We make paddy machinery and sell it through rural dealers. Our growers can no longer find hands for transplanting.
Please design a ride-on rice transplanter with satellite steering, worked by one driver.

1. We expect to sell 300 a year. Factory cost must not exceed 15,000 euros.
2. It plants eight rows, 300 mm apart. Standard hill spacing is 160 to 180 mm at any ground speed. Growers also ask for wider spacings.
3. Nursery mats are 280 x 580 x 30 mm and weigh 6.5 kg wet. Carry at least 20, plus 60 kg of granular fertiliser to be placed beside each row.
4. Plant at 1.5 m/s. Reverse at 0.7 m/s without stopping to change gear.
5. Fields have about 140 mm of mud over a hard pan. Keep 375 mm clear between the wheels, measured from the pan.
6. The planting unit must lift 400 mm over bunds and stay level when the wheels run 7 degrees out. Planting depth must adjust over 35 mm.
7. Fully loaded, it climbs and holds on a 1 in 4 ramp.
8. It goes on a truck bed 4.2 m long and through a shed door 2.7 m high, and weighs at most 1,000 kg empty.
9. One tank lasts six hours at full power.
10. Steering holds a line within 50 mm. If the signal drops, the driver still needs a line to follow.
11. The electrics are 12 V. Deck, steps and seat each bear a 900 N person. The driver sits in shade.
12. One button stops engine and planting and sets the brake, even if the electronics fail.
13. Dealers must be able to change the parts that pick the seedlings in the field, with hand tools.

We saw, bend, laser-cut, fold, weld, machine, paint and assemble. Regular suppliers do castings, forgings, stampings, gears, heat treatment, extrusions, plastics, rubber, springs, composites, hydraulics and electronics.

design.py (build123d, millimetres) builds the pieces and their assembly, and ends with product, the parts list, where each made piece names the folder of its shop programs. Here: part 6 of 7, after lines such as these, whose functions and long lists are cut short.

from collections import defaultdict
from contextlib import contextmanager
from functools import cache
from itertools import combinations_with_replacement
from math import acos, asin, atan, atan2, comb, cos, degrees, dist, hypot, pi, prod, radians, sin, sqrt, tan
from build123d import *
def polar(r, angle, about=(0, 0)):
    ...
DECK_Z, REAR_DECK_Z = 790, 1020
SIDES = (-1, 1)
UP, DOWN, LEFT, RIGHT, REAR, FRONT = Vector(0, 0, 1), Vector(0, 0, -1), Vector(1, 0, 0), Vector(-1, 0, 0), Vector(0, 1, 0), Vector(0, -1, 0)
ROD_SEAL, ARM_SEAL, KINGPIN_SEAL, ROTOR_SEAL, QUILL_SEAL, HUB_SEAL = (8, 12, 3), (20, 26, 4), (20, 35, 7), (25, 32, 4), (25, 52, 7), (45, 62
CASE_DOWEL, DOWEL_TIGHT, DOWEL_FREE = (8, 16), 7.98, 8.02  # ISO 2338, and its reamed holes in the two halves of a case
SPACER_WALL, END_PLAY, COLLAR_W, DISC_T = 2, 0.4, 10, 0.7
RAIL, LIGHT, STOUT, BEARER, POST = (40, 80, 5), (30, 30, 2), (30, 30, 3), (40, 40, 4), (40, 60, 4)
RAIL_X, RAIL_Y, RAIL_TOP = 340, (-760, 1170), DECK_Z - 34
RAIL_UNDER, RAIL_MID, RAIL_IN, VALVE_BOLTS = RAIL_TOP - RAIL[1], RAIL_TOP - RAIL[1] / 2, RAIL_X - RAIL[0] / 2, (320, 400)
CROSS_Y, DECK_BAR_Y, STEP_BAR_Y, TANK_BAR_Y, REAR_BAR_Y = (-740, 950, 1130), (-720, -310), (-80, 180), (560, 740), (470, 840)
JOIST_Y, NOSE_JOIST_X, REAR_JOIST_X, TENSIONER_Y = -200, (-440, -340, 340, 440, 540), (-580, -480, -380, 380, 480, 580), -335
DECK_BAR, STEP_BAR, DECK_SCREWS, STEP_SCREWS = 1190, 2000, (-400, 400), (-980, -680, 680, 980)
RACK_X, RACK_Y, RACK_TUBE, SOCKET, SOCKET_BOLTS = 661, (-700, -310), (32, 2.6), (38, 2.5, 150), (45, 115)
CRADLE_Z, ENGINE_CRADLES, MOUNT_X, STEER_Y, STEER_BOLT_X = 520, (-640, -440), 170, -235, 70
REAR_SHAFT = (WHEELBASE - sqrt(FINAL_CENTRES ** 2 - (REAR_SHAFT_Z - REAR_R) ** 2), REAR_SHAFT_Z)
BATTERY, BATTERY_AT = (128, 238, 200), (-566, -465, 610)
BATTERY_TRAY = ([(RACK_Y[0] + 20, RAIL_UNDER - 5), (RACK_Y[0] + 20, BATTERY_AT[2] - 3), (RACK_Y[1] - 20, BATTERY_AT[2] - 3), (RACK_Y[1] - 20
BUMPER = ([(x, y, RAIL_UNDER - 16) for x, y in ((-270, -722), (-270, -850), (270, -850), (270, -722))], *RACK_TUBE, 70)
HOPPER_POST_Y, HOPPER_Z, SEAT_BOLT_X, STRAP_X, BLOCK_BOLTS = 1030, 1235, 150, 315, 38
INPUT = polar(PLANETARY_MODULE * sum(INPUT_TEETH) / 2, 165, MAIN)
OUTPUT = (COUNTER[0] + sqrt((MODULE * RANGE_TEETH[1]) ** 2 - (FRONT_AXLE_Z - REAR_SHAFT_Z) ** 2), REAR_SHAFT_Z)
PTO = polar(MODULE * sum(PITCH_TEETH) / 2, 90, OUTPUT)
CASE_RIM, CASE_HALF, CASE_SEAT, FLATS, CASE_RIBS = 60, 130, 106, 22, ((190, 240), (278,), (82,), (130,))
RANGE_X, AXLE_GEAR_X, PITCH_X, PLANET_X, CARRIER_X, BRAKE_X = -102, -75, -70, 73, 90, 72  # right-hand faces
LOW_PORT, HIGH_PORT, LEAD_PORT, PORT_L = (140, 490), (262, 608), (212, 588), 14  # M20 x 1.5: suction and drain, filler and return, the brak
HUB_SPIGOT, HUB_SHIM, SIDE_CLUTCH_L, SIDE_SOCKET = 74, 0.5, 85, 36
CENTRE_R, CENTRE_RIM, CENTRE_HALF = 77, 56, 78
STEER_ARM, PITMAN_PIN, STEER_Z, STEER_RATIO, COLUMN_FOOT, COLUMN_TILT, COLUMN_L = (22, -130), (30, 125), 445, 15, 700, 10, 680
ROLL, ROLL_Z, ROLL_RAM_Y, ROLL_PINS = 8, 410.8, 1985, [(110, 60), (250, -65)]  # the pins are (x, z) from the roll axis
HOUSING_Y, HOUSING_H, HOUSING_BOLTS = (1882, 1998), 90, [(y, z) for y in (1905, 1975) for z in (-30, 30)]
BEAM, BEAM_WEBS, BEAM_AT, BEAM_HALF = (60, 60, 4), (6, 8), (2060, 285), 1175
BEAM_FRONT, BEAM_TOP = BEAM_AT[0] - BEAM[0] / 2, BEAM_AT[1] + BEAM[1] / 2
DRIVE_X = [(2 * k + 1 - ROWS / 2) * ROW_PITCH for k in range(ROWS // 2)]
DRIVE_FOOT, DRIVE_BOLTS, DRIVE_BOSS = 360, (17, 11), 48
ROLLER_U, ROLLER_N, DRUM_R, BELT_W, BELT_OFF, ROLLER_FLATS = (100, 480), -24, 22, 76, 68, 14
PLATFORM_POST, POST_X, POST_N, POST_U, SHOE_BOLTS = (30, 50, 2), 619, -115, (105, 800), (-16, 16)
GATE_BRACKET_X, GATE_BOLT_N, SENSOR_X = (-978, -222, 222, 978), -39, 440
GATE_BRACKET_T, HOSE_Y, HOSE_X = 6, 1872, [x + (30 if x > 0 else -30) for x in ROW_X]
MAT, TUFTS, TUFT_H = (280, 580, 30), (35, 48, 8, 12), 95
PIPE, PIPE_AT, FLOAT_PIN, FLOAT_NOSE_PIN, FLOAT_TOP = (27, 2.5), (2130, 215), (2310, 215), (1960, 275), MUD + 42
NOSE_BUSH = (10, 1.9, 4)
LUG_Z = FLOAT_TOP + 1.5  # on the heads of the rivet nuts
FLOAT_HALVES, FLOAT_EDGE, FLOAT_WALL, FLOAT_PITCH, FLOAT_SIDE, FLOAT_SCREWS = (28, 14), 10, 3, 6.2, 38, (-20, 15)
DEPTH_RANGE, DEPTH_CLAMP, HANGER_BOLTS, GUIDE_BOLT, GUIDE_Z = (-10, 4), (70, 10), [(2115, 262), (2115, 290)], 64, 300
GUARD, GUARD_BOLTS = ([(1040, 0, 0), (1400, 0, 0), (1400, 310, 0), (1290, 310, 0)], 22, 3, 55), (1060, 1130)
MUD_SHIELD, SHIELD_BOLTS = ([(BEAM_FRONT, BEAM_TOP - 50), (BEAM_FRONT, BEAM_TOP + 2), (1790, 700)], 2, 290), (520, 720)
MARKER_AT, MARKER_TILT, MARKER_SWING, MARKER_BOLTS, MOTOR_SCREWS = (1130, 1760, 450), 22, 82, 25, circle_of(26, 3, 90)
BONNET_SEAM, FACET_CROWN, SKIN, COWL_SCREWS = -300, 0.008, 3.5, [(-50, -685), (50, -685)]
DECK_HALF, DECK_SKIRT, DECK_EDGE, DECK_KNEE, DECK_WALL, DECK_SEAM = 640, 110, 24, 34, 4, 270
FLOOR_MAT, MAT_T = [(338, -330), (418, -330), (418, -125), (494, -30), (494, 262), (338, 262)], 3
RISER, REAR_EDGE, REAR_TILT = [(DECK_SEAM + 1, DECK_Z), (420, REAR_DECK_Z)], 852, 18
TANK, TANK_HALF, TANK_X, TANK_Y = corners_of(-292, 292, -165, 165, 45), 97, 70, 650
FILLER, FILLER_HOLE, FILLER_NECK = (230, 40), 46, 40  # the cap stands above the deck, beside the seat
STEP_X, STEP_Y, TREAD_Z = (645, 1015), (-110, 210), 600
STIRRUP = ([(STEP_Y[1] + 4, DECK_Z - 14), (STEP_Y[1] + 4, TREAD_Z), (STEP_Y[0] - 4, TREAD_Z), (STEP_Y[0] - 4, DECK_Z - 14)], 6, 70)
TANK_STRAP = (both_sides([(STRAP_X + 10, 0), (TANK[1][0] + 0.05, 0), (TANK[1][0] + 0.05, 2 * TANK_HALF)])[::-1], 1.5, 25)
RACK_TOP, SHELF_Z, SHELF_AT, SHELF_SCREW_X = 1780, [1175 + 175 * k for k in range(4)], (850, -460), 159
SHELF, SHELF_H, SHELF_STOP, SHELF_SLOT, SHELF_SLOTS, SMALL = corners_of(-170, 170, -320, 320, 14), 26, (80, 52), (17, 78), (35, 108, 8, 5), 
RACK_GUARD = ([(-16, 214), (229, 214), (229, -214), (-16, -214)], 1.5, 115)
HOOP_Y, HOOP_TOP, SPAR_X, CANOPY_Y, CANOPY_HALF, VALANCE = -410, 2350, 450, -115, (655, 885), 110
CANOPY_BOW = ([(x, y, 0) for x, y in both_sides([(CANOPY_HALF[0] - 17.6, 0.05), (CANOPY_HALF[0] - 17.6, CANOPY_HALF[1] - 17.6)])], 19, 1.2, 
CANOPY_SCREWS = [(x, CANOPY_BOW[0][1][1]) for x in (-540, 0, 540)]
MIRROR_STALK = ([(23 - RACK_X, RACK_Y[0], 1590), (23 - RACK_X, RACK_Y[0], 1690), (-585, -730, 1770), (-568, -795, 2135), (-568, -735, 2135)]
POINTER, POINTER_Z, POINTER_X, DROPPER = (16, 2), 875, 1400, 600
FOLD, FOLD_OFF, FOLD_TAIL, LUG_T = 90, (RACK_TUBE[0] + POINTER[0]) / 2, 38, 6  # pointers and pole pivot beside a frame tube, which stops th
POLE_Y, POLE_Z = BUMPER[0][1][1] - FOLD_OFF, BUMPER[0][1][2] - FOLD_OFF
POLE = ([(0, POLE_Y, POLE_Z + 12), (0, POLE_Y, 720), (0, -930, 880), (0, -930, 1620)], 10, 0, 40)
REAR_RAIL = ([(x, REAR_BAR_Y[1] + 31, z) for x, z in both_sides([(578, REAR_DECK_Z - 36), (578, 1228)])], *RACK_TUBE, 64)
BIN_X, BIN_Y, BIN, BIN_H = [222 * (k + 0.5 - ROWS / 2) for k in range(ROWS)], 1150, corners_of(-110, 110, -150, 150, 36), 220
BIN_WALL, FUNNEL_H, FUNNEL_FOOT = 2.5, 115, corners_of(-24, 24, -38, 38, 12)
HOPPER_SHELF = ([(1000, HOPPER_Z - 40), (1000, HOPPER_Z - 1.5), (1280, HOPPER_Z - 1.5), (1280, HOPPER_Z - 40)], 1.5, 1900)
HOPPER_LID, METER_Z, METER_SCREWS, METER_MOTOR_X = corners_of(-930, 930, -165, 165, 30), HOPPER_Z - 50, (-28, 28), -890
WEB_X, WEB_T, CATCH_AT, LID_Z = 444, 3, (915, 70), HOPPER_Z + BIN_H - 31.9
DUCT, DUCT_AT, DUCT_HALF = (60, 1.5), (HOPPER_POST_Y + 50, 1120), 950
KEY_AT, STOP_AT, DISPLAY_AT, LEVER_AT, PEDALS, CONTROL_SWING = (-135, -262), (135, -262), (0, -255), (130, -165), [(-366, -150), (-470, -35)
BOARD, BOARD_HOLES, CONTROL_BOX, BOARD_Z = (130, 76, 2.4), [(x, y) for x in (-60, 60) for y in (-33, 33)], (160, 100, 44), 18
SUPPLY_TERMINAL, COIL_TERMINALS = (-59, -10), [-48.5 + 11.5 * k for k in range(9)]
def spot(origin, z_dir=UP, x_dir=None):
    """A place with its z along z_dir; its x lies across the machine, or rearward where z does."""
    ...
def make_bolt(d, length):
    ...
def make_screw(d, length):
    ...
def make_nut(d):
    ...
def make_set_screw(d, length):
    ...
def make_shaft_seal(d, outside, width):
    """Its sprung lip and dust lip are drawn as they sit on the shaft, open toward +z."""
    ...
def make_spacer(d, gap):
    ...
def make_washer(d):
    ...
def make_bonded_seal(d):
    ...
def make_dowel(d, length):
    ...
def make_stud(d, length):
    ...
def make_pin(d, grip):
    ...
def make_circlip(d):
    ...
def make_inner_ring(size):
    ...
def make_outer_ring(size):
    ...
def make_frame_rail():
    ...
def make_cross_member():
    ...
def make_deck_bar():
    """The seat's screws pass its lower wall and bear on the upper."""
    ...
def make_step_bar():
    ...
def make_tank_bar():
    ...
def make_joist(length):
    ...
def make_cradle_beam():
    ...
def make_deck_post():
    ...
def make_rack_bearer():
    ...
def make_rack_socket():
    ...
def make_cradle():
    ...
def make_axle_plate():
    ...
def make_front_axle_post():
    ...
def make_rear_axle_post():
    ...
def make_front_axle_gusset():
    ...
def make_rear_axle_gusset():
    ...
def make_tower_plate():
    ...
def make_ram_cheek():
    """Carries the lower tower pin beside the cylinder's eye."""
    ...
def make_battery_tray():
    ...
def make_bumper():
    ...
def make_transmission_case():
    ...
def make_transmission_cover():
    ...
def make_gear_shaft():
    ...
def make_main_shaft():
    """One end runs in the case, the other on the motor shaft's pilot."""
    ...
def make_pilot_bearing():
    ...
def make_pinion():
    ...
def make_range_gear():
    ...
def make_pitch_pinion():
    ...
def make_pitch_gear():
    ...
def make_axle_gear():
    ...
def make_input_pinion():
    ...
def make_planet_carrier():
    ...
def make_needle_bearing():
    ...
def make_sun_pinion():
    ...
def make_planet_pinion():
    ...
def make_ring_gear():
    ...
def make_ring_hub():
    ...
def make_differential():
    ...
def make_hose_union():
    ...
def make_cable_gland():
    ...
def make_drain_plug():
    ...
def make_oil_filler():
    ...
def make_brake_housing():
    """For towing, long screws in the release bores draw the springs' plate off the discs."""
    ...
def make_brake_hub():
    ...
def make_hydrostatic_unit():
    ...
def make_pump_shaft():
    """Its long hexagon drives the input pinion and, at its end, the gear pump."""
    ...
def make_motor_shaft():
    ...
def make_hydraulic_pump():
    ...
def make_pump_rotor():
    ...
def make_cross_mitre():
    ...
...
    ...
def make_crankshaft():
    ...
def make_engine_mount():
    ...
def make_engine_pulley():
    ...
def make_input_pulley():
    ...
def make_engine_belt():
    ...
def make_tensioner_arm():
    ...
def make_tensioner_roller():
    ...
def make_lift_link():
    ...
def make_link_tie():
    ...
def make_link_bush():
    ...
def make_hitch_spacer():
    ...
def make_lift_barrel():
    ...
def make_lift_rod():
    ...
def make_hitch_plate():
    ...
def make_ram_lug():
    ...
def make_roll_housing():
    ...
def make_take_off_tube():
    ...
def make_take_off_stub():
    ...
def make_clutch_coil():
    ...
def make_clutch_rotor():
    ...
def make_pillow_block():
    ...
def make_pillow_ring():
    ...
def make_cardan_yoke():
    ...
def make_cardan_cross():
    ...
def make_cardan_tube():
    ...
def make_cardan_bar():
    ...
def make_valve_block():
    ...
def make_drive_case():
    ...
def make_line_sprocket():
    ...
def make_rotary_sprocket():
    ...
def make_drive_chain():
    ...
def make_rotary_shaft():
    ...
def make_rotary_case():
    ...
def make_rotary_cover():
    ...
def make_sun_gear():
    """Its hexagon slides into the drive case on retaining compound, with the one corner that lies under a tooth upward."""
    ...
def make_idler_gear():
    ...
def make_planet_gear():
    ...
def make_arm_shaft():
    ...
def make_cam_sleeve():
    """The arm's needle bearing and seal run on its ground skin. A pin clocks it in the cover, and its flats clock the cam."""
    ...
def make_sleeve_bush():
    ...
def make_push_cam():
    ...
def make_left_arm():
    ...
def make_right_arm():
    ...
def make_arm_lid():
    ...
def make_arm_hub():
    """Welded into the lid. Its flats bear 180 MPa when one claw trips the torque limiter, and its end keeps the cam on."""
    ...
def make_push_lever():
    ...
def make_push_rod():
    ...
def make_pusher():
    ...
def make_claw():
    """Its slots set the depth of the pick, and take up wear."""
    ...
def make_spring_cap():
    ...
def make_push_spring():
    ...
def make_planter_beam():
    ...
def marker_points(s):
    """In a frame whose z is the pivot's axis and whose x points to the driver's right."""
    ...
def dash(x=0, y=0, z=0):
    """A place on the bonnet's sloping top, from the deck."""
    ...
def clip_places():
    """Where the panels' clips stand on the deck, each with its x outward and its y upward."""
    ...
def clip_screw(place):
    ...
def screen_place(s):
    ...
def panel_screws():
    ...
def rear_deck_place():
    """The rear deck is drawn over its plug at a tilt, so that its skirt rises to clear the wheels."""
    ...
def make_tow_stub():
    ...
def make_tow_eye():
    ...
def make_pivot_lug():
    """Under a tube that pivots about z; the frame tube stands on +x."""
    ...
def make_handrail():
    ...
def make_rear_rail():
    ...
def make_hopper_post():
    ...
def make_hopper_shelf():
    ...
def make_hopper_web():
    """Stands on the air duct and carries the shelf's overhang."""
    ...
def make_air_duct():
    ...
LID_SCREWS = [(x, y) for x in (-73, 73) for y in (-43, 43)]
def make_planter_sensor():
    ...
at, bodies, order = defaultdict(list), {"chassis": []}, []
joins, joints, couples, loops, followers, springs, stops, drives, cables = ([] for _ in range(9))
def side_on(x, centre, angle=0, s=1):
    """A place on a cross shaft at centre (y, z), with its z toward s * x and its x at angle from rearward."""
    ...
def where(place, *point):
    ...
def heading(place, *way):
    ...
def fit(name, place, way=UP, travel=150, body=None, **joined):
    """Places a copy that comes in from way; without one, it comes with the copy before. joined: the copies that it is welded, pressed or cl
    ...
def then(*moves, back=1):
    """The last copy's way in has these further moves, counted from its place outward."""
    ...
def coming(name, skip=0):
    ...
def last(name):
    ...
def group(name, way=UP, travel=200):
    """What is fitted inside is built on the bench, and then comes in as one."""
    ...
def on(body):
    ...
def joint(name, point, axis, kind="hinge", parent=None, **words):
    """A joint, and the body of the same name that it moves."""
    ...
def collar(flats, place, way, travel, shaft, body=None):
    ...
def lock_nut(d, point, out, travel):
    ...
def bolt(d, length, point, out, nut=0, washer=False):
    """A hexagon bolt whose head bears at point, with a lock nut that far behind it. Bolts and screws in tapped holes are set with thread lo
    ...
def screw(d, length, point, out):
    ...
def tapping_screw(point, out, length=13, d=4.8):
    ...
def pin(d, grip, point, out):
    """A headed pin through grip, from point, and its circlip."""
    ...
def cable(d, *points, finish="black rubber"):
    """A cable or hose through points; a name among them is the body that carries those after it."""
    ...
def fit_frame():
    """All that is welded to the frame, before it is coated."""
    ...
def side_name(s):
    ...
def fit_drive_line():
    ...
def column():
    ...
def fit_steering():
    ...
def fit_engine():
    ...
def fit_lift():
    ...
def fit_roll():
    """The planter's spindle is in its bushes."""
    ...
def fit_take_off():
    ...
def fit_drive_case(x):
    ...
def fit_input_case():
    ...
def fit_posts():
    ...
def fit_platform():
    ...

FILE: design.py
def fit_floats():
    """Each float hangs level on its guide until the mud lifts its nose."""
    hanger_x = POST_X + PLATFORM_POST[0] / 2 + 6
    depth = joint("depth", (hanger_x + 3, *PIPE_AT), LEFT, range=list(DEPTH_RANGE), after={f"float {k + 1}": -2.1 for k in range(len(DRIVE_X))}, holds_by=["Depth lever-1", "Pipe hanger-1"])
    with group("float pipe", DOWN), on(depth):
        pipe = fit("Float pipe", side_on(DRIVE_X[0] - 55, PIPE_AT))
        for s in SIDES:
            fit("Pipe hanger", side_on(s * hanger_x - 6 * (s < 0), (0, 0)), LEFT * s, 350, "tilt")
            fit("Depth lever", side_on(s * (hanger_x + 6) - 6 * (s < 0), (0, 0)), LEFT * s, 350, weld=pipe)
            bolt(8, 25, (s * hanger_x, *polar(*DEPTH_CLAMP, PIPE_AT)), RIGHT * s, 12, washer=True)
        for x in DRIVE_X:
            fit("Float arm", side_on(x + FLOAT_SIDE + 0.5, (0, 0)), REAR, weld=pipe)
    for s in SIDES:
        for centre in HANGER_BOLTS:
            bolt(8, 25, (s * (hanger_x + 6), *centre), LEFT * s, 12)
            then(FRONT * 10, DOWN * 200)
            then(LEFT * s * 10, FRONT * 10, DOWN * 200, back=2)
    for k, x in enumerate(DRIVE_X, 1):
        with on(joint(f"float {k}", (x + FLOAT_SIDE, *FLOAT_PIN), LEFT, parent=depth, range=[-FLOAT_PITCH, 0], holds_by=[coming("Nose bush"), coming("Float guide")])):
            with group(f"float {k}", DOWN):
                hull = fit("Float", Pos(x, FLOAT_PIN[0], FLOAT_TOP - FLOAT_HALVES[1]))
                for name, (y, _) in (("Float lug", FLOAT_PIN), ("Nose lug", FLOAT_NOSE_PIN)):
                    for by in FLOAT_SCREWS:
                        fit("Rivet nut", Pos(x + by, y, FLOAT_TOP), UP, 30, crimp=hull)
                    fit(name, spot((x, y, 0), FRONT))
                    for by in FLOAT_SCREWS:
                        bolt(6, 20, (x + by, y, LUG_Z + 3), UP)
            pin(10, 9.7, (x + FLOAT_SIDE - 3, *FLOAT_PIN), RIGHT)
        fit("Float guide", Pos(x, 0, GUIDE_Z), LEFT, 20)
        bolt(8, 75, (x + GUIDE_BOLT, BEAM_FRONT - 3, BEAM_AT[1]), FRONT, BEAM[0] + 3)
        then(DOWN * 48, LEFT * 151, DOWN * 120)
        with on(f"float {k}"):
            fit("Nose bush", side_on(x + FLOAT_SIDE, FLOAT_NOSE_PIN), LEFT, 20)
            fit("Nose washer", side_on(x + FLOAT_SIDE + NOSE_BUSH[2], FLOAT_NOSE_PIN), LEFT, 4)
            then(UP * 150)
            bolt(6, 20, (x + FLOAT_SIDE - 3, *FLOAT_NOSE_PIN), RIGHT, NOSE_BUSH[2] + 6)
        stops.extend([{"joint": f"float {k}", "at": -FLOAT_PITCH, "between": [hull, pipe]}, {"joint": f"float {k}", "at": 0, "between": [last("Nose bush"), last("Float guide")]}])


def fit_marker(s):
    x, y, z = MARKER_AT
    axis, name = Vector(0, *polar(1, MARKER_TILT)), f"{side_name(s)} marker"
    seat = spot((s * x, y, z), axis, RIGHT)
    swung = seat * Rot(0, 0, -MARKER_SWING if s > 0 else 0)
    before, end = (where(swung, *p) for p in marker_points(s)[-2:])
    along = (end - before).normalized()
    fit("Marker bracket", side_on(s * x, (0, 0)), FRONT)
    for k in SIDES:
        bolt(8, 80, (s * x + k * MARKER_BOLTS, BEAM_AT[0], BEAM_TOP - BEAM[1]), DOWN, BEAM[1] + 6)
    motor = fit("Marker motor", seat, axis, 40)
    shaft = fit("Marker shaft", swung, None, body=joint(name, where(seat, 0, 0, 30), axis, range=[0, MARKER_SWING]))
    for hole in MOTOR_SCREWS:
        bolt(6, 20, where(seat, *hole, 14), -axis)
    with group(name, -axis, 30), on(name):
        rod = fit(f"{name.capitalize()} rod", swung, -axis, weld=fit("Marker hub", swung * Pos(0, 0, -9)))
        fit("Marker collar", spot(end - along * 36.3, along), along, press=rod)
        fit("Marker wheel", spot(end - along * 32, along), along, body=joint(f"{name} wheel", end - along * 20, along))
        fit("Marker collar", spot(end - along * 7.7, along), along, press=rod)
    with on(name):
        bolt(6, 12, where(seat, 0, 0, -9), -axis, washer=True)
    drives.append({"joint": name, "by": [motor, shaft], "rated": 20, "peak": 45, "speed": 60, "brake": True})


def fit_planter():
    with group("planter", REAR, 260), on(joint("tilt", (0, sum(HOUSING_Y) / 2, ROLL_Z), REAR, parent="hitch", range=[-ROLL, ROLL])):
        fit("Planter beam", side_on(0, BEAM_AT))
        for x in DRIVE_X:
            fit_drive_case(x)
            for a in SIDES:
                for b in SIDES:
                    bolt(8, 75, (x + a * DRIVE_BOLTS[1], BEAM_FRONT, BEAM_AT[1] + b * DRIVE_BOLTS[0]), FRONT)
        fit_planter_sensor()
        fit_input_case()
        fit_posts()
        fit_platform()
        for s in SIDES:
            fit("Side guard", spot((0, BEAM_FRONT - GUARD[1] / 2, BEAM_AT[1]), UP * s, LEFT * s), FRONT, 30)
            for x in GUARD_BOLTS:
                bolt(8, 100, (s * x, BEAM_FRONT - GUARD[1], BEAM_AT[1]), FRONT, BEAM[0] + GUARD[1])
            fit("Mud shield", side_on(s * sum(SHIELD_BOLTS) / 2, (0, 0)), FRONT)
            for x in SHIELD_BOLTS:
                bolt(8, 75, (s * x, BEAM_FRONT - MUD_SHIELD[1], BEAM_AT[1]), FRONT, BEAM[0] + MUD_SHIELD[1])
                then(DOWN * 100)
            fit_marker(s)
        fit_floats()
    fit_roll()


def fit_decks():
    for end in (0, -1):
        fit("Rail plug", spot(BUMPER[0][end], REAR), REAR, 16, press="Bumper-1")
        fit("Rail plug", spot(REAR_RAIL[0][end], DOWN), DOWN, 16, press="Rear rail-1")
    tank = Pos(TANK_X, TANK_Y, RAIL_TOP + LIGHT[1] + TANK_HALF)
    fit("Fuel tank", tank, RIGHT, TANK_X, rests=["Tank bar-1", "Tank bar-2"])  # and two straps hold it down
    then(FRONT * 400)
    fit("Filler cap", tank * Pos(*FILLER, TANK_HALF + 2.5), UP, 200, press=fit("Tank grommet", tank * Pos(*FILLER, TANK_HALF), press="Fuel tank-1"))
    for y in TANK_BAR_Y:
        fit("Tank strap", spot((TANK_X, y, RAIL_TOP + LIGHT[1]), FRONT), UP, 2 * TANK_HALF + 3)
        then(RIGHT * TANK_X, UP * 70)
        for s in SIDES:
            tapping_screw((TANK_X + s * STRAP_X, y, RAIL_TOP + LIGHT[1] + TANK_STRAP[1]), UP)
    with group("front deck", UP, 720):
        front = fit("Front deck", Pos(0, 0, DECK_Z - DECK_SKIRT))
        for place in clip_places():
            fit("Panel clip", Pos(0, 0, DECK_Z) * place)
        for s in SIDES:
            fit("Vent screen", Pos(0, 0, DECK_Z) * screen_place(s))
        for point in panel_screws():
            tapping_screw(point + UP * (DECK_Z - DECK_WALL), DOWN, 9.5)
    rear = {s: fit(f"{side_name(s).capitalize()} rear deck", rear_deck_place(), UP, 400) for s in SIDES}
    for x in DECK_SCREWS:
        for y in DECK_BAR_Y + REAR_BAR_Y:
            tapping_screw((x, y, REAR_DECK_Z if y in REAR_BAR_Y else DECK_Z), UP)
    facing = LEFT.cross(Vector(0, *RISER[1]) - Vector(0, *RISER[0])).normalized()
    for s in SIDES:
        fit("Floor mat", spot((0, 0, DECK_Z + MAT_T * (s < 0)), UP * s, LEFT * s), glue=front)
        fit("Riser pad", spot(Vector(0, *RISER[0]) + facing * (MAT_T * (s < 0)), facing * s, LEFT * s), facing, glue=rear[s])
        with group(f"{side_name(s)} step", LEFT * s, 400):
            fit("Stirrup", side_on(s * (STEP_X[1] - STIRRUP[2] / 2), (0, 0)), DOWN, weld=fit("Side step", side_on(s * sum(STEP_X) / 2, (0, 0))))
    for x in DECK_SCREWS + STEP_SCREWS:
        for y in STEP_BAR_Y:
            screw(5, 50, (x, y, DECK_Z), UP)
            lock_nut(5, (x, y, RAIL_TOP), DOWN, 18)
    fit("Seat", Pos(0, 0, REAR_DECK_Z))
    for s in SIDES:
        for y in REAR_BAR_Y:
            screw(8, 25, (s * SEAT_BOLT_X, y, REAR_DECK_Z - DECK_WALL - LIGHT[2]), DOWN)
            then(DOWN * LIGHT[1])


def fit_bonnet():
    deck = Pos(0, 0, DECK_Z)
    out = heading(dash(), 0, 0, 1)
    with group("dash", heading(column(), 0, 0, 1), 10):
        fit("Dash cover", deck)
        fit_controls()
    then(heading(column(), 0, 0, 620))
    with group("bonnet", UP, 420):
        bonnet = fit("Bonnet", deck)
        fit("Cowl", deck * dash(), out)
        for x, y in COWL_SCREWS:
            tapping_screw((deck * dash(x, y, -SKIN)).position, -out, 16)
        for s in SIDES:
            fit(f"{side_name(s).capitalize()} headlamp", deck, FRONT, press=bonnet)
    for place in clip_places():
        tapping_screw(*clip_screw(deck * place), 9.5)
    with on("steering wheel"):
        fit("Steering wheel", column() * Pos(0, 0, COLUMN_L - 28), heading(column(), 0, 0, 1))
        bolt(8, 20, where(column(), 0, 0, COLUMN_L), heading(column(), 0, 0, 1), washer=True)
    with group("centre pole", FRONT), on("centre pole"):
        foot = fit("Pole foot", Pos(0, POLE_Y, POLE_Z))
        fit("Pole tip", Pos(POLE[0][-1]) * Pos(0, 0, -30), glue=fit("Centre pole", Pos(), weld=foot))
    fit_pivot("centre pole", pole_pivot(), LEFT, foot, "Pivot lug-1", "Bumper-1", 4)


def pole_pivot():
    return spot((0, POLE_Y, POLE_Z), LEFT, REAR + UP)


def fit_pivot(name, place, axis, tube, lug, post, discs):
    """A friction pivot: a lock nut sets how hard the disc springs press the tube on its lug."""
    joint(name, place.position, axis, range=[0, FOLD], holds_by=[lug, tube])
    stops.extend({"joint": name, "at": a, "between": [tube, post]} for a in (0, FOLD))
    out, top = heading(place, 0, 0, 1), POINTER[0] / 2 + discs * DISC_T + 0.1
    for k in range(discs):
        fit("Disc spring", place * Pos(0, 0, POINTER[0] / 2 + k * DISC_T), out, 20)
    bolt(6, 40, where(place, 0, 0, top), out, top + POINTER[0] / 2 + LUG_T)


def fit_rack(s):
    x, out = s * RACK_X, LEFT * s
    pivot, pointer = spot((x + s * FOLD_OFF, RACK_Y[1] - FOLD_OFF, POINTER_Z), UP, REAR - out), f"{side_name(s)} pointer"
    with group(f"{side_name(s)} rack", UP, 170):
        frame = fit("Rack frame", Pos(x, 0))
        lug = fit("Pivot lug", pivot, -heading(pivot, 1, 0, 0), weld=frame)
        fit("Hoop socket", Pos(x, HOOP_Y, RACK_TOP + RACK_TUBE[0] / 2), weld=frame)
        for z in SHELF_Z:
            for y in RACK_Y:
                fit("Shelf arm", side_on(s * SHELF_AT[0], (y, z - SMALL[1] / 2), 90 - 90 * s, s), out, weld=frame)
        if s < 0:
            fit("Mirror", spot(Vector(MIRROR_STALK[0][-1]) + REAR * 21.5, FRONT), REAR, 40, clamp=fit("Mirror stalk", Pos(), -out, weld=frame))
        for z in SHELF_Z:
            fit("Shelf", Pos(s * SHELF_AT[0], SHELF_AT[1], z), out, 400)
            for y in RACK_Y:
                for k in SIDES:
                    tapping_screw((s * SHELF_AT[0] + k * SHELF_SCREW_X, y, z + 3), UP)
                    then(UP * 50, out * 400)
    fit("Rack guard", spot((x, sum(RACK_Y) / 2, RAIL_UNDER + sum(SOCKET_BOLTS) / 2), UP, out), out)
    for k, y in zip(SIDES, RACK_Y):
        for z in SOCKET_BOLTS:
            bolt(8, 55, (x, y + k * (SOCKET[0] / 2 + RACK_GUARD[1]), RAIL_UNDER + z), REAR * k, SOCKET[0] + RACK_GUARD[1])
    with group(pointer, out), on(pointer):
        tube = fit("Side pointer", spot(pivot.position, out))
        fit("Dropper", Pos(s * POINTER_X, pivot.position.Y, POINTER_Z), DOWN, 30, glue=tube)
    fit_pivot(pointer, pivot, UP * s, tube, lug, frame, 1)

def fit_canopy():
    top = HOOP_TOP + SMALL[1] + 5
    with group("canopy frame", UP, 170):
        hoop = fit("Canopy hoop", Pos(0, HOOP_Y))
        spars = [fit("Canopy spar", spot((s * SPAR_X, CANOPY_Y, HOOP_TOP + SMALL[1] / 2), FRONT)) for s in SIDES]
        for s, spar in zip(SIDES, spars):
            fit("Spar gusset", side_on(s * (SPAR_X + SMALL[0] / 2) - LUG_T * (s < 0), (HOOP_Y, HOOP_TOP - RACK_TUBE[0] / 2)), weld=[hoop, spar])
            fit("Canopy bow", spot((0, CANOPY_Y, top - CANOPY_BOW[1] / 2), UP, LEFT * s), REAR * s, weld=spars)
    for s in SIDES:
        for z in SOCKET_BOLTS:
            bolt(8, 55, (s * RACK_X, HOOP_Y - SOCKET[0] / 2, RACK_TOP + 16 + z), FRONT, SOCKET[0])
    fit("Canopy", Pos(0, CANOPY_Y, top + 1 - VALANCE))
    for s in SIDES:
        for x, y in CANOPY_SCREWS:
            tapping_screw((x, CANOPY_Y + s * y, top + 1), UP, 9.5)


def fit_applicator():
    fit("Duct plug", side_on(-DUCT_HALF, DUCT_AT, 0, -1), RIGHT, press="Air duct-1")
    fit("Blower", side_on(DUCT_HALF, DUCT_AT), LEFT, press="Air duct-1")
    for s in SIDES:
        tapping_screw((DUCT_HALF - 12, DUCT_AT[0] + s * DUCT[0] / 2, DUCT_AT[1]), REAR * s, 9.5)
    meters, bins = joint("fertiliser meters", (BIN_X[0] - 25, BIN_Y, METER_Z), LEFT), []
    for x in BIN_X:
        fit("Meter housing", side_on(x, (BIN_Y, METER_Z)), REAR, 20)
        fit("Meter roller", side_on(x, (BIN_Y, METER_Z)), None, body=meters)
        then(DOWN * 45, REAR * 200)
        bins.append(fit("Hopper bin", spot((x, BIN_Y, HOPPER_Z + BIN_H), DOWN), UP, 270))
        fit("Bin funnel", spot((x, BIN_Y, HOPPER_Z + BIN_WALL + FUNNEL_H), DOWN), UP, 270)
    place = side_on(METER_MOTOR_X, (BIN_Y, METER_Z))
    collar(ROLLER_FLATS, side_on(BIN_X[0] - 30.5 - COLLAR_W, (BIN_Y, METER_Z)), DOWN, 100, "Meter shaft-1", meters)
    fit("Meter shaft", place, RIGHT, 1800, meters)
    drives.append({"joint": meters, "by": [fit("Meter motor", place, RIGHT), fit("Meter coupling", place, None, body=meters)], "rated": 8, "peak": 18, "speed": 240})
    for x in (*BIN_X, METER_MOTOR_X):
        for y in METER_SCREWS:
            screw(5, 16 if x in BIN_X else 10, (x, BIN_Y + y, HOPPER_Z + 2 * BIN_WALL * (x in BIN_X)), UP)
            then(UP * BIN_H if x in BIN_X else RIGHT * 100)
    fit("Hopper lid", Pos(0, BIN_Y, LID_Z), rests=bins)
    for s in SIDES:
        foot = Vector(s * CATCH_AT[0], BIN_Y + s * CATCH_AT[1], HOPPER_Z)
        fit("Lid catch", spot(foot, UP, LEFT * s), LEFT * s, 50)
        bolt(6, 20, foot + UP * 2, UP, 2 + HOPPER_SHELF[1])


def load_seedlings():
    for s, loads in zip(SIDES, (("mat", "mat", None, "tray"), ("mat",) * 4)):
        for k, (z, load) in enumerate(zip(SHELF_Z, loads), 1):
            place = Pos(s * SHELF_AT[0], SHELF_AT[1], z + 3)
            if load:
                with group(f"{side_name(s)} load {k}", UP, 24):
                    box = fit("Nursery tray", place, rests=f"Shelf-{k + 4 * (s > 0)}")
                    if load == "mat":
                        fit("Seedling mat", place * Pos(0, -MAT[1] / 2, 2), rests=box)
                then(LEFT * s * 400)


def fit_control(lever, place, through):
    """A control unit on a panel of that thickness."""
    out, pivot = heading(place, 0, 0, 1), place * Pos(0, 0, 20)
    base = fit("Control base", pivot, out)
    fit(lever, pivot, None, body=joint(lever.lower(), pivot.position, LEFT, range=[-CONTROL_SWING, CONTROL_SWING], holds_by=[base, coming(lever)]))
    for s in SIDES:
        screw(5, 16, where(place, 0, s * 18, -through), -out)


def fit_controls():
    place, out = lambda x, y, z=0: Pos(0, 0, DECK_Z) * dash(x, y, z), heading(dash(), 0, 0, 1)
    for name, centre in (("Key switch", KEY_AT), ("Stop button", STOP_AT)):
        fit(name, place(*centre), out)
        fit("Panel nut", place(*centre, -SKIN - 5), -out, 50)
    fit("Display", place(*DISPLAY_AT), out)
    for s, lever in zip(SIDES, ("Planting lever", "Speed lever")):
        screw(5, 16, place(DISPLAY_AT[0] + s * 55, DISPLAY_AT[1], -SKIN).position, -out)
        fit_control(lever, place(s * LEVER_AT[0], LEVER_AT[1]), SKIN)


def fit_supply():
    x, y, z = BATTERY_AT
    fit("Fuse box", Pos(x, y - BATTERY[1] / 2 - 22, z))
    for k in (-12, 12):
        bolt(6, 12, (x + k, y - BATTERY[1] / 2 - 22, z - BATTERY_TRAY[1]), DOWN)
    fit("Battery", Pos(BATTERY_AT), UP, 250, rests="Battery tray-1")
    fit("Battery strap", spot(BATTERY_AT, FRONT), "tied", tie="Battery tray-1")
    place = side_on(-RAIL_IN, (sum(VALVE_BOLTS) / 2, RAIL_MID))
    with group("controller", UP):
        fit("Controller box", place)
        for name, z, thick, d, holes in (("Controller board", BOARD_Z, BOARD[2], 3, BOARD_HOLES), ("Controller lid", CONTROL_BOX[2], 3, 4, LID_SCREWS)):
            fit(name, place * Pos(0, 0, z), LEFT)
            for hole in holes:
                screw(d, 2 * d + 2, where(place, *hole, z + thick), LEFT)
                then(LEFT * 40)
    for y in VALVE_BOLTS:
        bolt(8, 55, (-RAIL_IN - RAIL[0], y, RAIL_MID), RIGHT, washer=True)


def fit_sensors():
    for pedal, (x, y) in zip(("Speed pedal", "Brake pedal"), PEDALS):
        fit_control(pedal, Pos(x, y, DECK_Z + MAT_T), MAT_T + DECK_WALL)
    fit("Satellite receiver", Pos(0, HOOP_Y - 16, HOOP_TOP - 28), DOWN)
    for s in SIDES:
        bolt(6, 40, (s * 50, HOOP_Y + 16, HOOP_TOP - 16), REAR)


def fit_planter_sensor():
    fit("Planter sensor", Pos(SENSOR_X, BEAM_AT[0], BEAM_TOP))
    for s in SIDES:
        tapping_screw((SENSOR_X + s * 30, BEAM_AT[0], BEAM_TOP + 4), UP)


def lay_cables():
    """Cables and hoses are tied to the frame every 200, and end in lugs, sealed plugs or unions; most of these are not drawn"""
    x, y, z = BATTERY_AT
    post, fuses, under = z + BATTERY[2] + 22, (x + 55, y - BATTERY[1] / 2 - 22), lambda a, b, depth: tuple(dash(a, b, -depth).position + UP * DECK_Z)
    terminal = lambda along, row: ((-283, along, RAIL_MID + 18 * row), (-296, along, RAIL_MID + 30 * row))
    middle = sum(VALVE_BOLTS) / 2
    supply, coils = [(-283, middle + SUPPLY_TERMINAL[0] - 4, RAIL_MID - 10), (-296, middle + SUPPLY_TERMINAL[0], RAIL_MID + SUPPLY_TERMINAL[1] - 5)], [middle + along + 2.5 for along in COIL_TERMINALS]
    cable(9, (15 - RAIL_IN, TENSIONER_Y, RAIL_MID), (-275, -345, 708), (-255, -420, 680), (-225, -465, 658), (-180, -470, 650), (-140, -470, 650))
    cable(8, (x + 38, y - 92, post), (-510, -560, 862), (-489, -566, 820), (-484, -572, 720), (-470, -596, 670), (*fuses, 660), finish="red rubber")
    cable(9, (x + 38, y - 92, post), (-510, -540, 862), (-490, -520, 820), (-486, -515, 710), (-430, -520, 660), (-300, -510, 660), (-200, -420, 680), (-100, -400, 705), (20, -405, 720), finish="red rubber")
    cable(9, (x + 38, y + 92, post), (-510, -385, 862), (-490, -395, 820), (-480, -395, 740), (-420, -350, RAIL_MID), (-RAIL_X - 25, TENSIONER_Y, RAIL_MID))
    cable(6, (*fuses, 648), (-420, -570, 645), (-290, -530, 640), (-190, -395, 650), (-90, -372, 720), (-70, -395, 785), finish="red rubber")
    cable(5, (*fuses, 655), (-420, -585, 655), (-290, -580, 655), (-190, -580, 675), (-140, -580, 680))
    cable(7, (*fuses, 622), (-440, -570, 615), (-385, -390, 605), (-300, -330, 620), (-250, -260, 648), (-210, STEER_Y, COLUMN_FOOT - 50))
    cable(6, (*fuses, 635), (-440, -590, 628), (-405, -400, 622), (-400, -200, 626), (-400, 0, 650), (-380, 120, 655), (-300, 190, 662), (-286, 240, 708), (-286, 275, 713), (-286, 288, 713), *supply)
    bend, key, servo = (-120, -235, 1100), (under(*KEY_AT, 36), under(*KEY_AT, 76)), ((-190, -200, 735), (-190, STEER_Y, COLUMN_FOOT - 8))
    cable(6, *terminal(325, 1)[::-1], (-286, 295, 719), (-286, 275, 719), (-275, 200, 735), (-240, 0, 742), (-200, -180, 745), (-160, -230, 810), bend, *key[::-1])
    cable(3, terminal(325, 1)[1], *((-286, along, RAIL_MID + 16) for along in (330, 350, 370)), terminal(375, 1)[1])
    for (a, b), depth in ((STOP_AT, 47), (DISPLAY_AT, 0), *(((s * LEVER_AT[0], LEVER_AT[1]), 0) for s in SIDES)):
        cable(4, *key, ((a + KEY_AT[0]) / 2, -235, 1150), under(a, b, depth + 40), under(a, b, depth))
    for s in SIDES:
        cable(4, *key, bend, (s * 150, -300, 1110), (s * 215, -420, 1100), (s * 205, -580, 1090), (s * 205, -678, 1085))
    cable(4, *key, (-112, -235, 1100), (-152, -225, 810), *servo)
    cable(4, (*PEDALS[0], DECK_Z + MAT_T), (*PEDALS[0], 775), (-330, -150, 768), (-260, -150, 765), *servo)
    cable(4, (*PEDALS[1], DECK_Z + MAT_T), (*PEDALS[1], 775), (-420, PEDALS[1][1], 768), (-320, PEDALS[1][1], 768), (-285, -50, 742), (-240, -130, 735), *servo)
    cable(5, *servo[::-1], (-150, -50, 742), (100, -50, 742), (200, 0, 748), (205, 50, 735))
    cable(5, (x - 55, fuses[1], 640), (-655, -620, 680), (-661, -672, 830), *((-661, -677, 900 + 130 * k) for k in range(7)), (-661, -662, 1736), (-661, -625, 1756), (-661, -590, 1757), (-655, -490, 1757), (-636, -450, 1790), (-652, -435, 1900), (-652, -432, 2030), (-620, -432, 2250), (-520, -432, 2305), (-400, -434, 2310), (-80, -460, 2334))
    splice = (-250, 520, 700)
    cable(8, (*fuses, 616), (-450, -560, 600), (-420, -400, 596), (-415, -200, 624), (-415, 0, 650), (-390, 200, 650), (-330, 400, 620), (-280, 480, 640), splice)
    for k in range(4):
        along, (a, b) = coils[k], polar(4, 90 * k + 45, (-286, RAIL_MID))
        cable(3, *terminal(along, -1)[::-1], (a, along + 22, b), (a, 425, b), (a, 455, b), splice)
    for along in coils[4:]:
        cable(2, *terminal(along, -1)[::-1], (-283, along - 14, RAIL_MID - 12), (-283, 325, RAIL_MID - 12), supply[0])
    cable(5, splice, (-120, 470, 680), (-70, 432, PTO[1]), (-41, 432, PTO[1]))
    cable(7, splice, (-60, 400, 725), (120, 370, 700), (195, 300, 560), (190, 225, 578), (CASE_HALF + 30, *LEAD_PORT), (CASE_HALF + 10, *LEAD_PORT), (CASE_HALF - 10, *LEAD_PORT), (CASE_HALF - 20, *LEAD_PORT), (BRAKE_X + 20, LEAD_PORT[0], OUTPUT[1] + 52))
    for s in SIDES:
        x = s * (CENTRE_HALF + SIDE_CLUTCH_L / 2)
        cable(5, splice, (-140, 600, 705), (0.8 * x, 720, 690), (x, 880, 625), *((x, *polar(r, 135, REAR_SHAFT)) for r in (95, 64)))
    cable(4, splice, (-255, 700, 720), (-250, 870, 770), (-200, 905, 1000), (-SEAT_BOLT_X, 885, 1045), (-SEAT_BOLT_X, REAR_BAR_Y[1] + 12, 1045))
    for port in VALVE_BOLTS:
        cable(5, splice, (-100, 470, 705), (100, port + 40, 716), (RAIL_IN - 135, port, RAIL_MID))
    cable(8, splice, (-200, 700, 665), (-135, 900, 660), (-125, 1130, 660), (-125, 1200, 700), "lift", (-125, 1320, 708), (-125, 1680, 558), "tilt", (-150, 1900, 420), (-165, 1985, 285), (-165, 2015, 248), (-165, 2050, 244))
    cable(5, "tilt", (-165, 2050, 244), (0, 2055, 248), (380, 2050, 248), (400, 1990, 270), (420, 1965, 325), (SENSOR_X, BEAM_AT[0] - 70, BEAM_TOP + 15))
    for s in SIDES:
        cable(5, "tilt", (-165, 2050, 244), (s * 500, 2072, 250), (s * 900, 2084, 248), (s * 1020, 2084, 248), (s * 1075, 1980, 250), (s * 1080, 1890, 380), (s * 1110, 1855, 475), (s * MARKER_AT[0], *polar(62, MARKER_TILT, MARKER_AT[1:])))
    cable(6, splice, (-270, 700, 720), (-280, 880, 770), (-305, 990, 900), (-330, 995, 1050), (-800, 1030, 1030), (METER_MOTOR_X, 1120, 1020), (METER_MOTOR_X, BIN_Y + 8, METER_Z - 140))
    cable(6, splice, (200, 700, 720), (280, 880, 770), (305, 990, 900), (330, 995, 1050), (900, 985, 1060), (DUCT_HALF + 150, DUCT_AT[0] - 45, DUCT_AT[1]))
    # Oil from the case to the pump, on to the valves, back to the case, and to both ends of both cylinders; fuel and its return; fertiliser to each row
    cable(20, (-CASE_HALF - 30, *LOW_PORT), (-CASE_HALF - 60, *LOW_PORT), (-245, 138, 545), (-225, 125, 630), (-188, 75, INPUT[1]), (-185, INPUT[0] + 27, INPUT[1]))
    cable(12, (-CASE_HALF - 90, *INPUT), (-265, 40, 655), (-270, 250, 620), (-120, 420, 580), (180, 400, 580), (280, 340, 640), (285, 320, RAIL_MID - 35))
    cable(12, (270, 300, RAIL_MID), (262, 262, 690), (215, HIGH_PORT[0], 615), (CASE_HALF + 30, *HIGH_PORT))
    lift, roll = at["Lift barrel"][0], at["Roll barrel"][0]
    for k, (a, b) in enumerate(((67, 42), (256, 83))):
        cable(10, (265 + 20 * k, 420, 735), (240 + 20 * k, 600, 730), (40 + 20 * k, 880, 775), (15 + 25 * k, 1150, 830), "lift barrel", (12 * k, 1240 + 160 * k, 838), where(lift, a, 66, 0), where(lift, a, 36, 0))
        cable(8, (265 + 20 * k, 420, 700), (220 + 20 * k, 700, 665), (140 + 15 * k, 900, 660), (125 + 15 * k, 1130, 660), (125 + 15 * k, 1200, 700), "lift", (125 + 15 * k, 1320, 708), (125 + 15 * k, 1680, 558),
              "roll barrel", (160 + 25 * k, 1900, 500), where(roll, b, 60, 0), where(roll, b, 28.5, 0))
    fuel = [(165, 620, 995), (150, 515, 987), (150, 486, 974), (150, 474, 930), (150, 430, 780), (150, 250, 745), (165, -60, 748), (160, -320, 745), (150, -380, 790), (140, -435, 830)]
    for by in (0, 9):
        cable(7, (TANK_X + FILLER[0] - 26, TANK_Y + FILLER[1] + by, 1000), *((a - by, b, c) for a, b, c in fuel))
    for start, end in zip(BIN_X, HOSE_X):
        cable(24, (start, BIN_Y + 49, DUCT_AT[1]), (start, BIN_Y + 120, DUCT_AT[1] - 10), ((start + end) / 2, 1440, 1020), "tilt", (end, 1760, 640), *((end, HOSE_Y, z) for z in (380, 280, 190)), finish="#b8bcc0 plastic")


if __name__ == "__main__":
    fit_frame()
    fit_drive_line()
    fit_steering()
    fit_engine()
    fit_take_off()
    fit_lift()
    fit_planter()
    fit_supply()
    fit_decks()
    fit_bonnet()
    for side in SIDES:
        fit_rack(side)
    fit_canopy()
    fit_applicator()
    fit_sensors()
    load_seedlings()
    lay_cables()
    assembly = Compound(children=[
        *[place * make_frame_rail() for place in at["Frame rail"]],  # Frame rail
        *[place * make_cross_member() for place in at["Cross member"]],  # Cross member
        *[place * make_cradle() for place in at["Cradle"]],  # Cradle
        *[place * make_cradle_beam() for place in at["Cradle beam"]],  # Cradle beam
        *[place * make_deck_bar() for place in at["Deck bar"]],  # Deck bar
        *[place * make_step_bar() for place in at["Step bar"]],  # Step bar
        *[place * make_tank_bar() for place in at["Tank bar"]],  # Tank bar
        *[place * make_deck_post() for place in at["Deck post"]],  # Deck post
        *[place * make_joist(380) for place in at["Joist 380"]],  # Joist 380
        *[place * make_joist(340) for place in at["Joist 340"]],  # Joist 340
        *[place * make_joist(275) for place in at["Joist 275"]],  # Joist 275
        *[place * make_tow_stub() for place in at["Tow stub"]],  # Tow stub
        *[place * make_tow_eye() for place in at["Tow eye"]],  # Tow eye
        *[place * make_rack_bearer() for place in at["Rack bearer"]],  # Rack bearer
        *[place * make_handrail() for place in at["Handrail"]],  # Handrail
        *[place * make_ram_cheek() for place in at["Ram cheek"]],  # Ram cheek
        *[place * make_rack_socket() for place in at["Rack socket"]],  # Rack socket
        *[place * make_front_axle_post() for place in at["Front axle post"]],  # Front axle post
        *[place * make_axle_plate() for place in at["Axle plate"]],  # Axle plate
        *[place * make_front_axle_gusset() for place in at["Front axle gusset"]],  # Front axle gusset
        *[place * make_rear_axle_post() for place in at["Rear axle post"]],  # Rear axle post
        *[place * make_rear_axle_gusset() for place in at["Rear axle gusset"]],  # Rear axle gusset
        *[place * make_tower_plate() for place in at["Tower plate"]],  # Tower plate
        *[place * make_battery_tray() for place in at["Battery tray"]],  # Battery tray
        *[place * make_bumper() for place in at["Bumper"]],  # Bumper
        *[place * make_pivot_lug() for place in at["Pivot lug"]],  # Pivot lug
        *[place * make_rear_rail() for place in at["Rear rail"]],  # Rear rail
        *[place * make_hopper_post() for place in at["Hopper post"]],  # Hopper post
        *[place * make_air_duct() for place in at["Air duct"]],  # Air duct
        *[place * make_hopper_web() for place in at["Hopper web"]],  # Hopper web
        *[place * make_hopper_shelf() for place in at["Hopper shelf"]],  # Hopper shelf
        *[place * make_transmission_case() for place in at["Transmission case"]],  # Transmission case
        *[place * make_outer_ring(6007) for place in at["Outer ring 6007"]],  # Outer ring 6007
        *[place * make_inner_ring(6007) for place in at["Inner ring 6007"]],  # Inner ring 6007
        *[place * make_outer_ring(6004) for place in at["Outer ring 6004"]],  # Outer ring 6004
        *[place * make_inner_ring(6004) for place in at["Inner ring 6004"]],  # Inner ring 6004
        *[place * make_outer_ring(6304) for place in at["Outer ring 6304"]],  # Outer ring 6304
        *[place * make_inner_ring(6304) for place in at["Inner ring 6304"]],  # Inner ring 6304
        *[place * make_outer_ring(204) for place in at["Outer ring 204"]],  # Outer ring 204
        *[place * make_inner_ring(204) for place in at["Inner ring 204"]],  # Inner ring 204
        *[place * make_dowel(*CASE_DOWEL) for place in at["Case dowel"]],  # Case dowel
        *[place * make_gear_shaft() for place in at["Gear shaft"]],  # Gear shaft
        *[place * make_differential() for place in at["Differential"]],  # Differential
        *[place * make_main_shaft() for place in at["Main shaft"]],  # Main shaft
        *[place * make_pilot_bearing() for place in at["Pilot bearing"]],  # Pilot bearing
        *[place * make_cross_mitre() for place in at["Cross mitre"]],  # Cross mitre
        *[place * make_spacer(30, 12) for place in at["Spacer 30x12"]],  # Spacer 30x12
        *[place * make_spacer(30, 14) for place in at["Spacer 30x14"]],  # Spacer 30x14
        *[place * make_spacer(30, 3) for place in at["Spacer 30x3"]],  # Spacer 30x3
        *[place * make_spacer(30, 80) for place in at["Spacer 30x80"]],  # Spacer 30x80
        *[place * make_spacer(30, 48) for place in at["Spacer 30x48"]],  # Spacer 30x48
        *[place * make_pitch_gear() for place in at["Pitch gear"]],  # Pitch gear
        *[place * make_pitch_pinion() for place in at["Pitch pinion"]],  # Pitch pinion
        *[place * make_axle_gear() for place in at["Axle gear"]],  # Axle gear
        *[place * make_bolt(8, 30) for place in at["Bolt M8x30"]],  # Bolt M8x30
        *[place * make_pinion() for place in at["Pinion"]],  # Pinion
        *[place * make_range_gear() for place in at["Range gear"]],  # Range gear
        *[place * make_spacer(30, 4) for place in at["Spacer 30x4"]],  # Spacer 30x4
        *[place * make_ring_hub() for place in at["Ring hub"]],  # Ring hub
        *[place * make_set_screw(10, 16) for place in at["Set screw M10x16"]],  # Set screw M10x16
        *[place * make_ring_gear() for place in at["Ring gear"]],  # Ring gear
        *[place * make_screw(5, 20) for place in at["Screw M5x20"]],  # Screw M5x20
        *[place * make_sun_pinion() for place in at["Sun pinion"]],  # Sun pinion
        *[place * make_planet_carrier() for place in at["Planet carrier"]],  # Planet carrier
        *[place * make_needle_bearing() for place in at["Needle bearing"]],  # Needle bearing
        *[place * make_planet_pinion() for place in at["Planet pinion"]],  # Planet pinion
        *[place * make_stud(12, 30) for place in at["Stud 12x30"]],  # Stud 12x30
        *[place * make_spacer(25, 196) for place in at["Spacer 25x196"]],  # Spacer 25x196
        *[place * make_input_pinion() for place in at["Input pinion"]],  # Input pinion
        *[place * make_transmission_cover() for place in at["Transmission cover"]],  # Transmission cover
        *[place * make_brake_housing() for place in at["Brake housing"]],  # Brake housing
        *[place * make_brake_hub() for place in at["Brake hub"]],  # Brake hub
        *[place * make_bonded_seal(8) for place in at["Bonded seal M8"]],  # Bonded seal M8
        *[place * make_screw(8, 25) for place in at["Screw M8x25"]],  # Screw M8x25
        *[place * make_screw(6, 25) for place in at["Screw M6x25"]],  # Screw M6x25
        *[place * make_hose_union() for place in at["Hose union"]],  # Hose union
        *[place * make_oil_filler() for place in at["Oil filler"]],  # Oil filler
        *[place * make_drain_plug() for place in at["Drain plug"]],  # Drain plug
        *[place * make_cable_gland() for place in at["Cable gland"]],  # Cable gland
        *[place * make_spacer(25, 21) for place in at["Spacer 25x21"]],  # Spacer 25x21
        *[place * make_hydrostatic_unit() for place in at["Hydrostatic unit"]],  # Hydrostatic unit
        *[place * make_pump_shaft() for place in at["Pump shaft"]],  # Pump shaft
        *[place * make_motor_shaft() for place in at["Motor shaft"]],  # Motor shaft
        *[place * make_hydraulic_pump() for place in at["Hydraulic pump"]],  # Hydraulic pump
        *[place * make_pump_rotor() for place in at["Pump rotor"]],  # Pump rotor
        *[place * make_input_pulley() for place in at["Input pulley"]],  # Input pulley
        *[place * make_washer(8) for place in at["Washer M8"]],  # Washer M8
        *[place * make_bolt(8, 20) for place in at["Bolt M8x20"]],  # Bolt M8x20
        *[place * make_quill() for place in at["Quill"]],  # Quill
        *[place * make_shaft_seal(*QUILL_SEAL) for place in at["Shaft seal 25"]],  # Shaft seal 25
        *[place * make_outer_ring(6305) for place in at["Outer ring 6305"]],  # Outer ring 6305
        *[place * make_inner_ring(6305) for place in at["Inner ring 6305"]],  # Inner ring 6305
        *[place * make_quill_shaft() for place in at["Quill shaft"]],  # Quill shaft
        *[place * make_bolt(8, 25) for place in at["Bolt M8x25"]],  # Bolt M8x25
        *[place * make_clutch_coil() for place in at["Clutch coil"]],  # Clutch coil
        *[place * make_clutch_rotor() for place in at["Clutch rotor"]],  # Clutch rotor
        *[place * make_dowel(6, 32) for place in at["Dowel 6x32"]],  # Dowel 6x32
        *[place * make_axle_arm() for place in at["Axle arm"]],  # Axle arm
        *[place * make_bolt(10, 30) for place in at["Bolt M10x30"]],  # Bolt M10x30
        *[place * make_axle_shaft() for place in at["Axle shaft"]],  # Axle shaft
        *[place * make_spacer(30, 334) for place in at["Spacer 30x334"]],  # Spacer 30x334
        *[place * make_end_mitre() for place in at["End mitre"]],  # End mitre
        *[place * make_kingpin() for place in at["Kingpin"]],  # Kingpin
        *[place * make_shaft_seal(*KINGPIN_SEAL) for place in at["Shaft seal 20"]],  # Shaft seal 20
        *[place * make_kingpin_shaft() for place in at["Kingpin shaft"]],  # Kingpin shaft
        *[place * make_axle_cap() for place in at["Axle cap"]],  # Axle cap
        *[place * make_knuckle() for place in at["Knuckle"]],  # Knuckle
        *[place * make_pivot_bush() for place in at["Pivot bush"]],  # Pivot bush
        *[place * make_circlip(60) for place in at["Circlip 60"]],  # Circlip 60
        *[place * make_bevel_pinion() for place in at["Bevel pinion"]],  # Bevel pinion
        *[place * make_knuckle_lid() for place in at["Knuckle lid"]],  # Knuckle lid
        *[place * make_steering_arm() for place in at["Steering arm"]],  # Steering arm
        *[place * make_hub_carrier() for place in at["Hub carrier"]],  # Hub carrier
        *[place * make_bolt(8, 16) for place in at["Bolt M8x16"]],  # Bolt M8x16
        *[place * make_outer_ring(32007) for place in at["Outer ring 32007"]],  # Outer ring 32007
        *[place * make_inner_ring(32007) for place in at["Inner ring 32007"]],  # Inner ring 32007
        *[place * make_shaft_seal(*HUB_SEAL) for place in at["Shaft seal 45"]],  # Shaft seal 45
        *[place * make_wear_sleeve() for place in at["Wear sleeve"]],  # Wear sleeve
        *[place * make_wheel_shaft() for place in at["Wheel shaft"]],  # Wheel shaft
        *[place * make_hub_shim() for place in at["Hub shim"]],  # Hub shim
        *[place * make_hub_crown() for place in at["Hub crown"]],  # Hub crown
        *[place * make_circlip(30) for place in at["Circlip 30"]],  # Circlip 30
        *[place * make_universal_joint() for place in at["Universal joint"]],  # Universal joint
        *[place * make_dowel(6, 45) for place in at["Dowel 6x45"]],  # Dowel 6x45
        *[place * make_propeller_shaft() for place in at["Propeller shaft"]],  # Propeller shaft
        *[place * make_centre_case() for place in at["Centre case"]],  # Centre case
        *[place * make_outer_ring(205) for place in at["Outer ring 205"]],  # Outer ring 205
        *[place * make_inner_ring(205) for place in at["Inner ring 205"]],  # Inner ring 205
        *[place * make_axle_pinion() for place in at["Axle pinion"]],  # Axle pinion
        *[place * make_cross_shaft() for place in at["Cross shaft"]],  # Cross shaft
        *[place * make_axle_crown() for place in at["Axle crown"]],  # Axle crown
        *[place * make_centre_lid() for place in at["Centre lid"]],  # Centre lid
        *[place * make_side_clutch() for place in at["Side clutch"]],  # Side clutch
        *[place * make_side_clutch_hub() for place in at["Side clutch hub"]],  # Side clutch hub
        *[place * make_half_shaft() for place in at["Half shaft"]],  # Half shaft
        *[place * make_axle_tube() for place in at["Axle tube"]],  # Axle tube
        *[place * make_axle_flange() for place in at["Axle flange"]],  # Axle flange
        *[place * make_bolt(10, 110) for place in at["Bolt M10x110"]],  # Bolt M10x110
        *[place * make_final_case() for place in at["Final case"]],  # Final case
        *[place * make_bolt(10, 25) for place in at["Bolt M10x25"]],  # Bolt M10x25
        *[place * make_final_pinion() for place in at["Final pinion"]],  # Final pinion
        *[place * make_final_lid() for place in at["Final lid"]],  # Final lid
        *[place * make_final_gear() for place in at["Final gear"]],  # Final gear
        *[place * make_pinion_cap() for place in at["Pinion cap"]],  # Pinion cap
        *[place * make_bolt(12, 25) for place in at["Bolt M12x25"]],  # Bolt M12x25
        *[place * make_bolt(12, 45) for place in at["Bolt M12x45"]],  # Bolt M12x45
        *[place * make_nut(12) for place in at["Nut M12"]],  # Nut M12
        *[place * make_wheel_hub() for place in at["Wheel hub"]],  # Wheel hub
        *[place * make_wheel_disc() for place in at["Wheel disc"]],  # Wheel disc
        *[place * make_front_spoke() for place in at["Front spoke"]],  # Front spoke
        *[place * make_front_ring() for place in at["Front ring"]],  # Front ring
        *[place * make_front_tyre() for place in at["Front tyre"]],  # Front tyre
        *[place * make_wheel_washer() for place in at["Wheel washer"]],  # Wheel washer
        *[place * make_rear_spoke() for place in at["Rear spoke"]],  # Rear spoke
        *[place * make_rear_ring() for place in at["Rear ring"]],  # Rear ring
        *[place * make_rear_tyre() for place in at["Rear tyre"]],  # Rear tyre
        *[place * make_steering_unit() for place in at["Steering unit"]],  # Steering unit
        *[place * make_steering_shaft() for place in at["Steering shaft"]],  # Steering shaft
        *[place * make_pitman_shaft() for place in at["Pitman shaft"]],  # Pitman shaft
        *[place * make_pitman_arm() for place in at["Pitman arm"]],  # Pitman arm
        *[place * make_washer(12) for place in at["Washer M12"]],  # Washer M12
        *[place * make_tie_rod() for place in at["Tie rod"]],  # Tie rod
        *[place * make_rod_end_ball() for place in at["Rod end ball"]],  # Rod end ball
        *[place * make_engine_mount() for place in at["Engine mount"]],  # Engine mount
        *[place * make_tensioner_arm() for place in at["Tensioner arm"]],  # Tensioner arm
        *[place * make_tensioner_roller() for place in at["Tensioner roller"]],  # Tensioner roller
        *[place * make_bolt(8, 55) for place in at["Bolt M8x55"]],  # Bolt M8x55
        *[place * make_nut(8) for place in at["Nut M8"]],  # Nut M8
        *[place * make_engine() for place in at["Engine"]],  # Engine
        *[place * make_crankshaft() for place in at["Crankshaft"]],  # Crankshaft
        *[place * make_engine_pulley() for place in at["Engine pulley"]],  # Engine pulley
        *[place * make_engine_belt() for place in at["Engine belt"]],  # Engine belt
        *[place * make_take_off_tube() for place in at["Take off tube"]],  # Take off tube
        *[place * make_take_off_stub() for place in at["Take off stub"]],  # Take off stub
        *[place * make_dowel(8, 30) for place in at["Dowel 8x30"]],  # Dowel 8x30
        *[place * make_pillow_block() for place in at["Pillow block"]],  # Pillow block
        *[place * make_pillow_ring() for place in at["Pillow ring"]],  # Pillow ring
        *[place * make_bolt(8, 100) for place in at["Bolt M8x100"]],  # Bolt M8x100
        *[place * make_cardan_yoke() for place in at["Cardan yoke"]],  # Cardan yoke
        *[place * make_cardan_cross() for place in at["Cardan cross"]],  # Cardan cross
        *[place * make_cardan_tube() for place in at["Cardan tube"]],  # Cardan tube
        *[place * make_cardan_bar() for place in at["Cardan bar"]],  # Cardan bar
        *[place * make_lift_link() for place in at["Lift link"]],  # Lift link
        *[place * make_link_tie() for place in at["Link tie"]],  # Link tie
        *[place * make_link_bush() for place in at["Link bush"]],  # Link bush
        *[place * make_lift_barrel() for place in at["Lift barrel"]],  # Lift barrel
        *[place * make_lift_rod() for place in at["Lift rod"]],  # Lift rod
        *[place * make_roll_housing() for place in at["Roll housing"]],  # Roll housing
        *[place * make_hitch_plate() for place in at["Hitch plate"]],  # Hitch plate
        *[place * make_ram_lug() for place in at["Ram lug"]],  # Ram lug
        *[place * make_hitch_spacer() for place in at["Hitch spacer"]],  # Hitch spacer
        *[place * make_pin(30, 210) for place in at["Pin 30x210"]],  # Pin 30x210
        *[place * make_pin(30, 193) for place in at["Pin 30x193"]],  # Pin 30x193
        *[place * make_valve_block() for place in at["Valve block"]],  # Valve block
        *[place * make_planter_beam() for place in at["Planter beam"]],  # Planter beam
        *[place * make_rotary_shaft() for place in at["Rotary shaft"]],  # Rotary shaft
        *[place * make_drive_case() for place in at["Drive case"]],  # Drive case
        *[place * make_outer_ring(6003) for place in at["Outer ring 6003"]],  # Outer ring 6003
        *[place * make_inner_ring(6003) for place in at["Inner ring 6003"]],  # Inner ring 6003
        *[place * make_rotary_sprocket() for place in at["Rotary sprocket"]],  # Rotary sprocket
        *[place * make_line_sprocket() for place in at["Line sprocket"]],  # Line sprocket
        *[place * make_drive_chain() for place in at["Drive chain"]],  # Drive chain
        *[place * make_screw(6, 35) for place in at["Screw M6x35"]],  # Screw M6x35
        *[place * make_rotary_case() for place in at["Rotary case"]],  # Rotary case
        *[place * make_outer_ring(6805) for place in at["Outer ring 6805"]],  # Outer ring 6805
        *[place * make_inner_ring(6805) for place in at["Inner ring 6805"]],  # Inner ring 6805
        *[place * make_shaft_seal(*ROTOR_SEAL) for place in at["Shaft seal 25x32"]],  # Shaft seal 25x32
        *[place * make_sun_gear() for place in at["Sun gear"]],  # Sun gear
        *[place * make_idler_gear() for place in at["Idler gear"]],  # Idler gear
        *[place * make_stud(10, 18) for place in at["Stud 10x18"]],  # Stud 10x18
        *[place * make_dowel(10, 16) for place in at["Dowel 10x16"]],  # Dowel 10x16
        *[place * make_planet_gear() for place in at["Planet gear"]],  # Planet gear
        *[place * make_dowel(6, 14) for place in at["Dowel 6x14"]],  # Dowel 6x14
        *[place * make_arm_shaft() for place in at["Arm shaft"]],  # Arm shaft
        *[place * make_rotary_cover() for place in at["Rotary cover"]],  # Rotary cover
        *[place * make_screw(5, 16) for place in at["Screw M5x16"]],  # Screw M5x16
        *[place * make_cam_sleeve() for place in at["Cam sleeve"]],  # Cam sleeve
        *[place * make_sleeve_bush() for place in at["Sleeve bush"]],  # Sleeve bush

        *[place * make_dowel(4, 14) for place in at["Dowel 4x14"]],  # Dowel 4x14
        *[place * make_right_arm() for place in at["Right arm"]],  # Right arm
        *[place * make_shaft_seal(*ARM_SEAL) for place in at["Shaft seal 20x26"]],  # Shaft seal 20x26
        *[place * make_push_cam() for place in at["Push cam"]],  # Push cam
        *[place * make_push_lever() for place in at["Push lever"]],  # Push lever
        *[place * make_stud(5, 14) for place in at["Stud 5x14"]],  # Stud 5x14
        *[place * make_shaft_seal(*ROD_SEAL) for place in at["Shaft seal 8"]],  # Shaft seal 8
        *[place * make_push_rod() for place in at["Push rod"]],  # Push rod
        *[place * make_pusher() for place in at["Pusher"]],  # Pusher
        *[place * make_push_spring() for place in at["Push spring"]],  # Push spring
        *[place * make_spring_cap() for place in at["Spring cap"]],  # Spring cap
        *[place * make_claw() for place in at["Claw"]],  # Claw
        *[place * make_bolt(5, 8) for place in at["Bolt M5x8"]],  # Bolt M5x8
        *[place * make_arm_lid() for place in at["Arm lid"]],  # Arm lid
        *[place * make_arm_hub() for place in at["Arm hub"]],  # Arm hub
        *[place * make_screw(4, 10) for place in at["Screw M4x10"]],  # Screw M4x10
        *[place * make_washer(6) for place in at["Washer M6"]],  # Washer M6
        *[place * make_bolt(6, 12) for place in at["Bolt M6x12"]],  # Bolt M6x12
        *[place * make_left_arm() for place in at["Left arm"]],  # Left arm
        *[place * make_bolt(8, 75) for place in at["Bolt M8x75"]],  # Bolt M8x75
        *[place * make_planter_sensor() for place in at["Planter sensor"]],  # Planter sensor
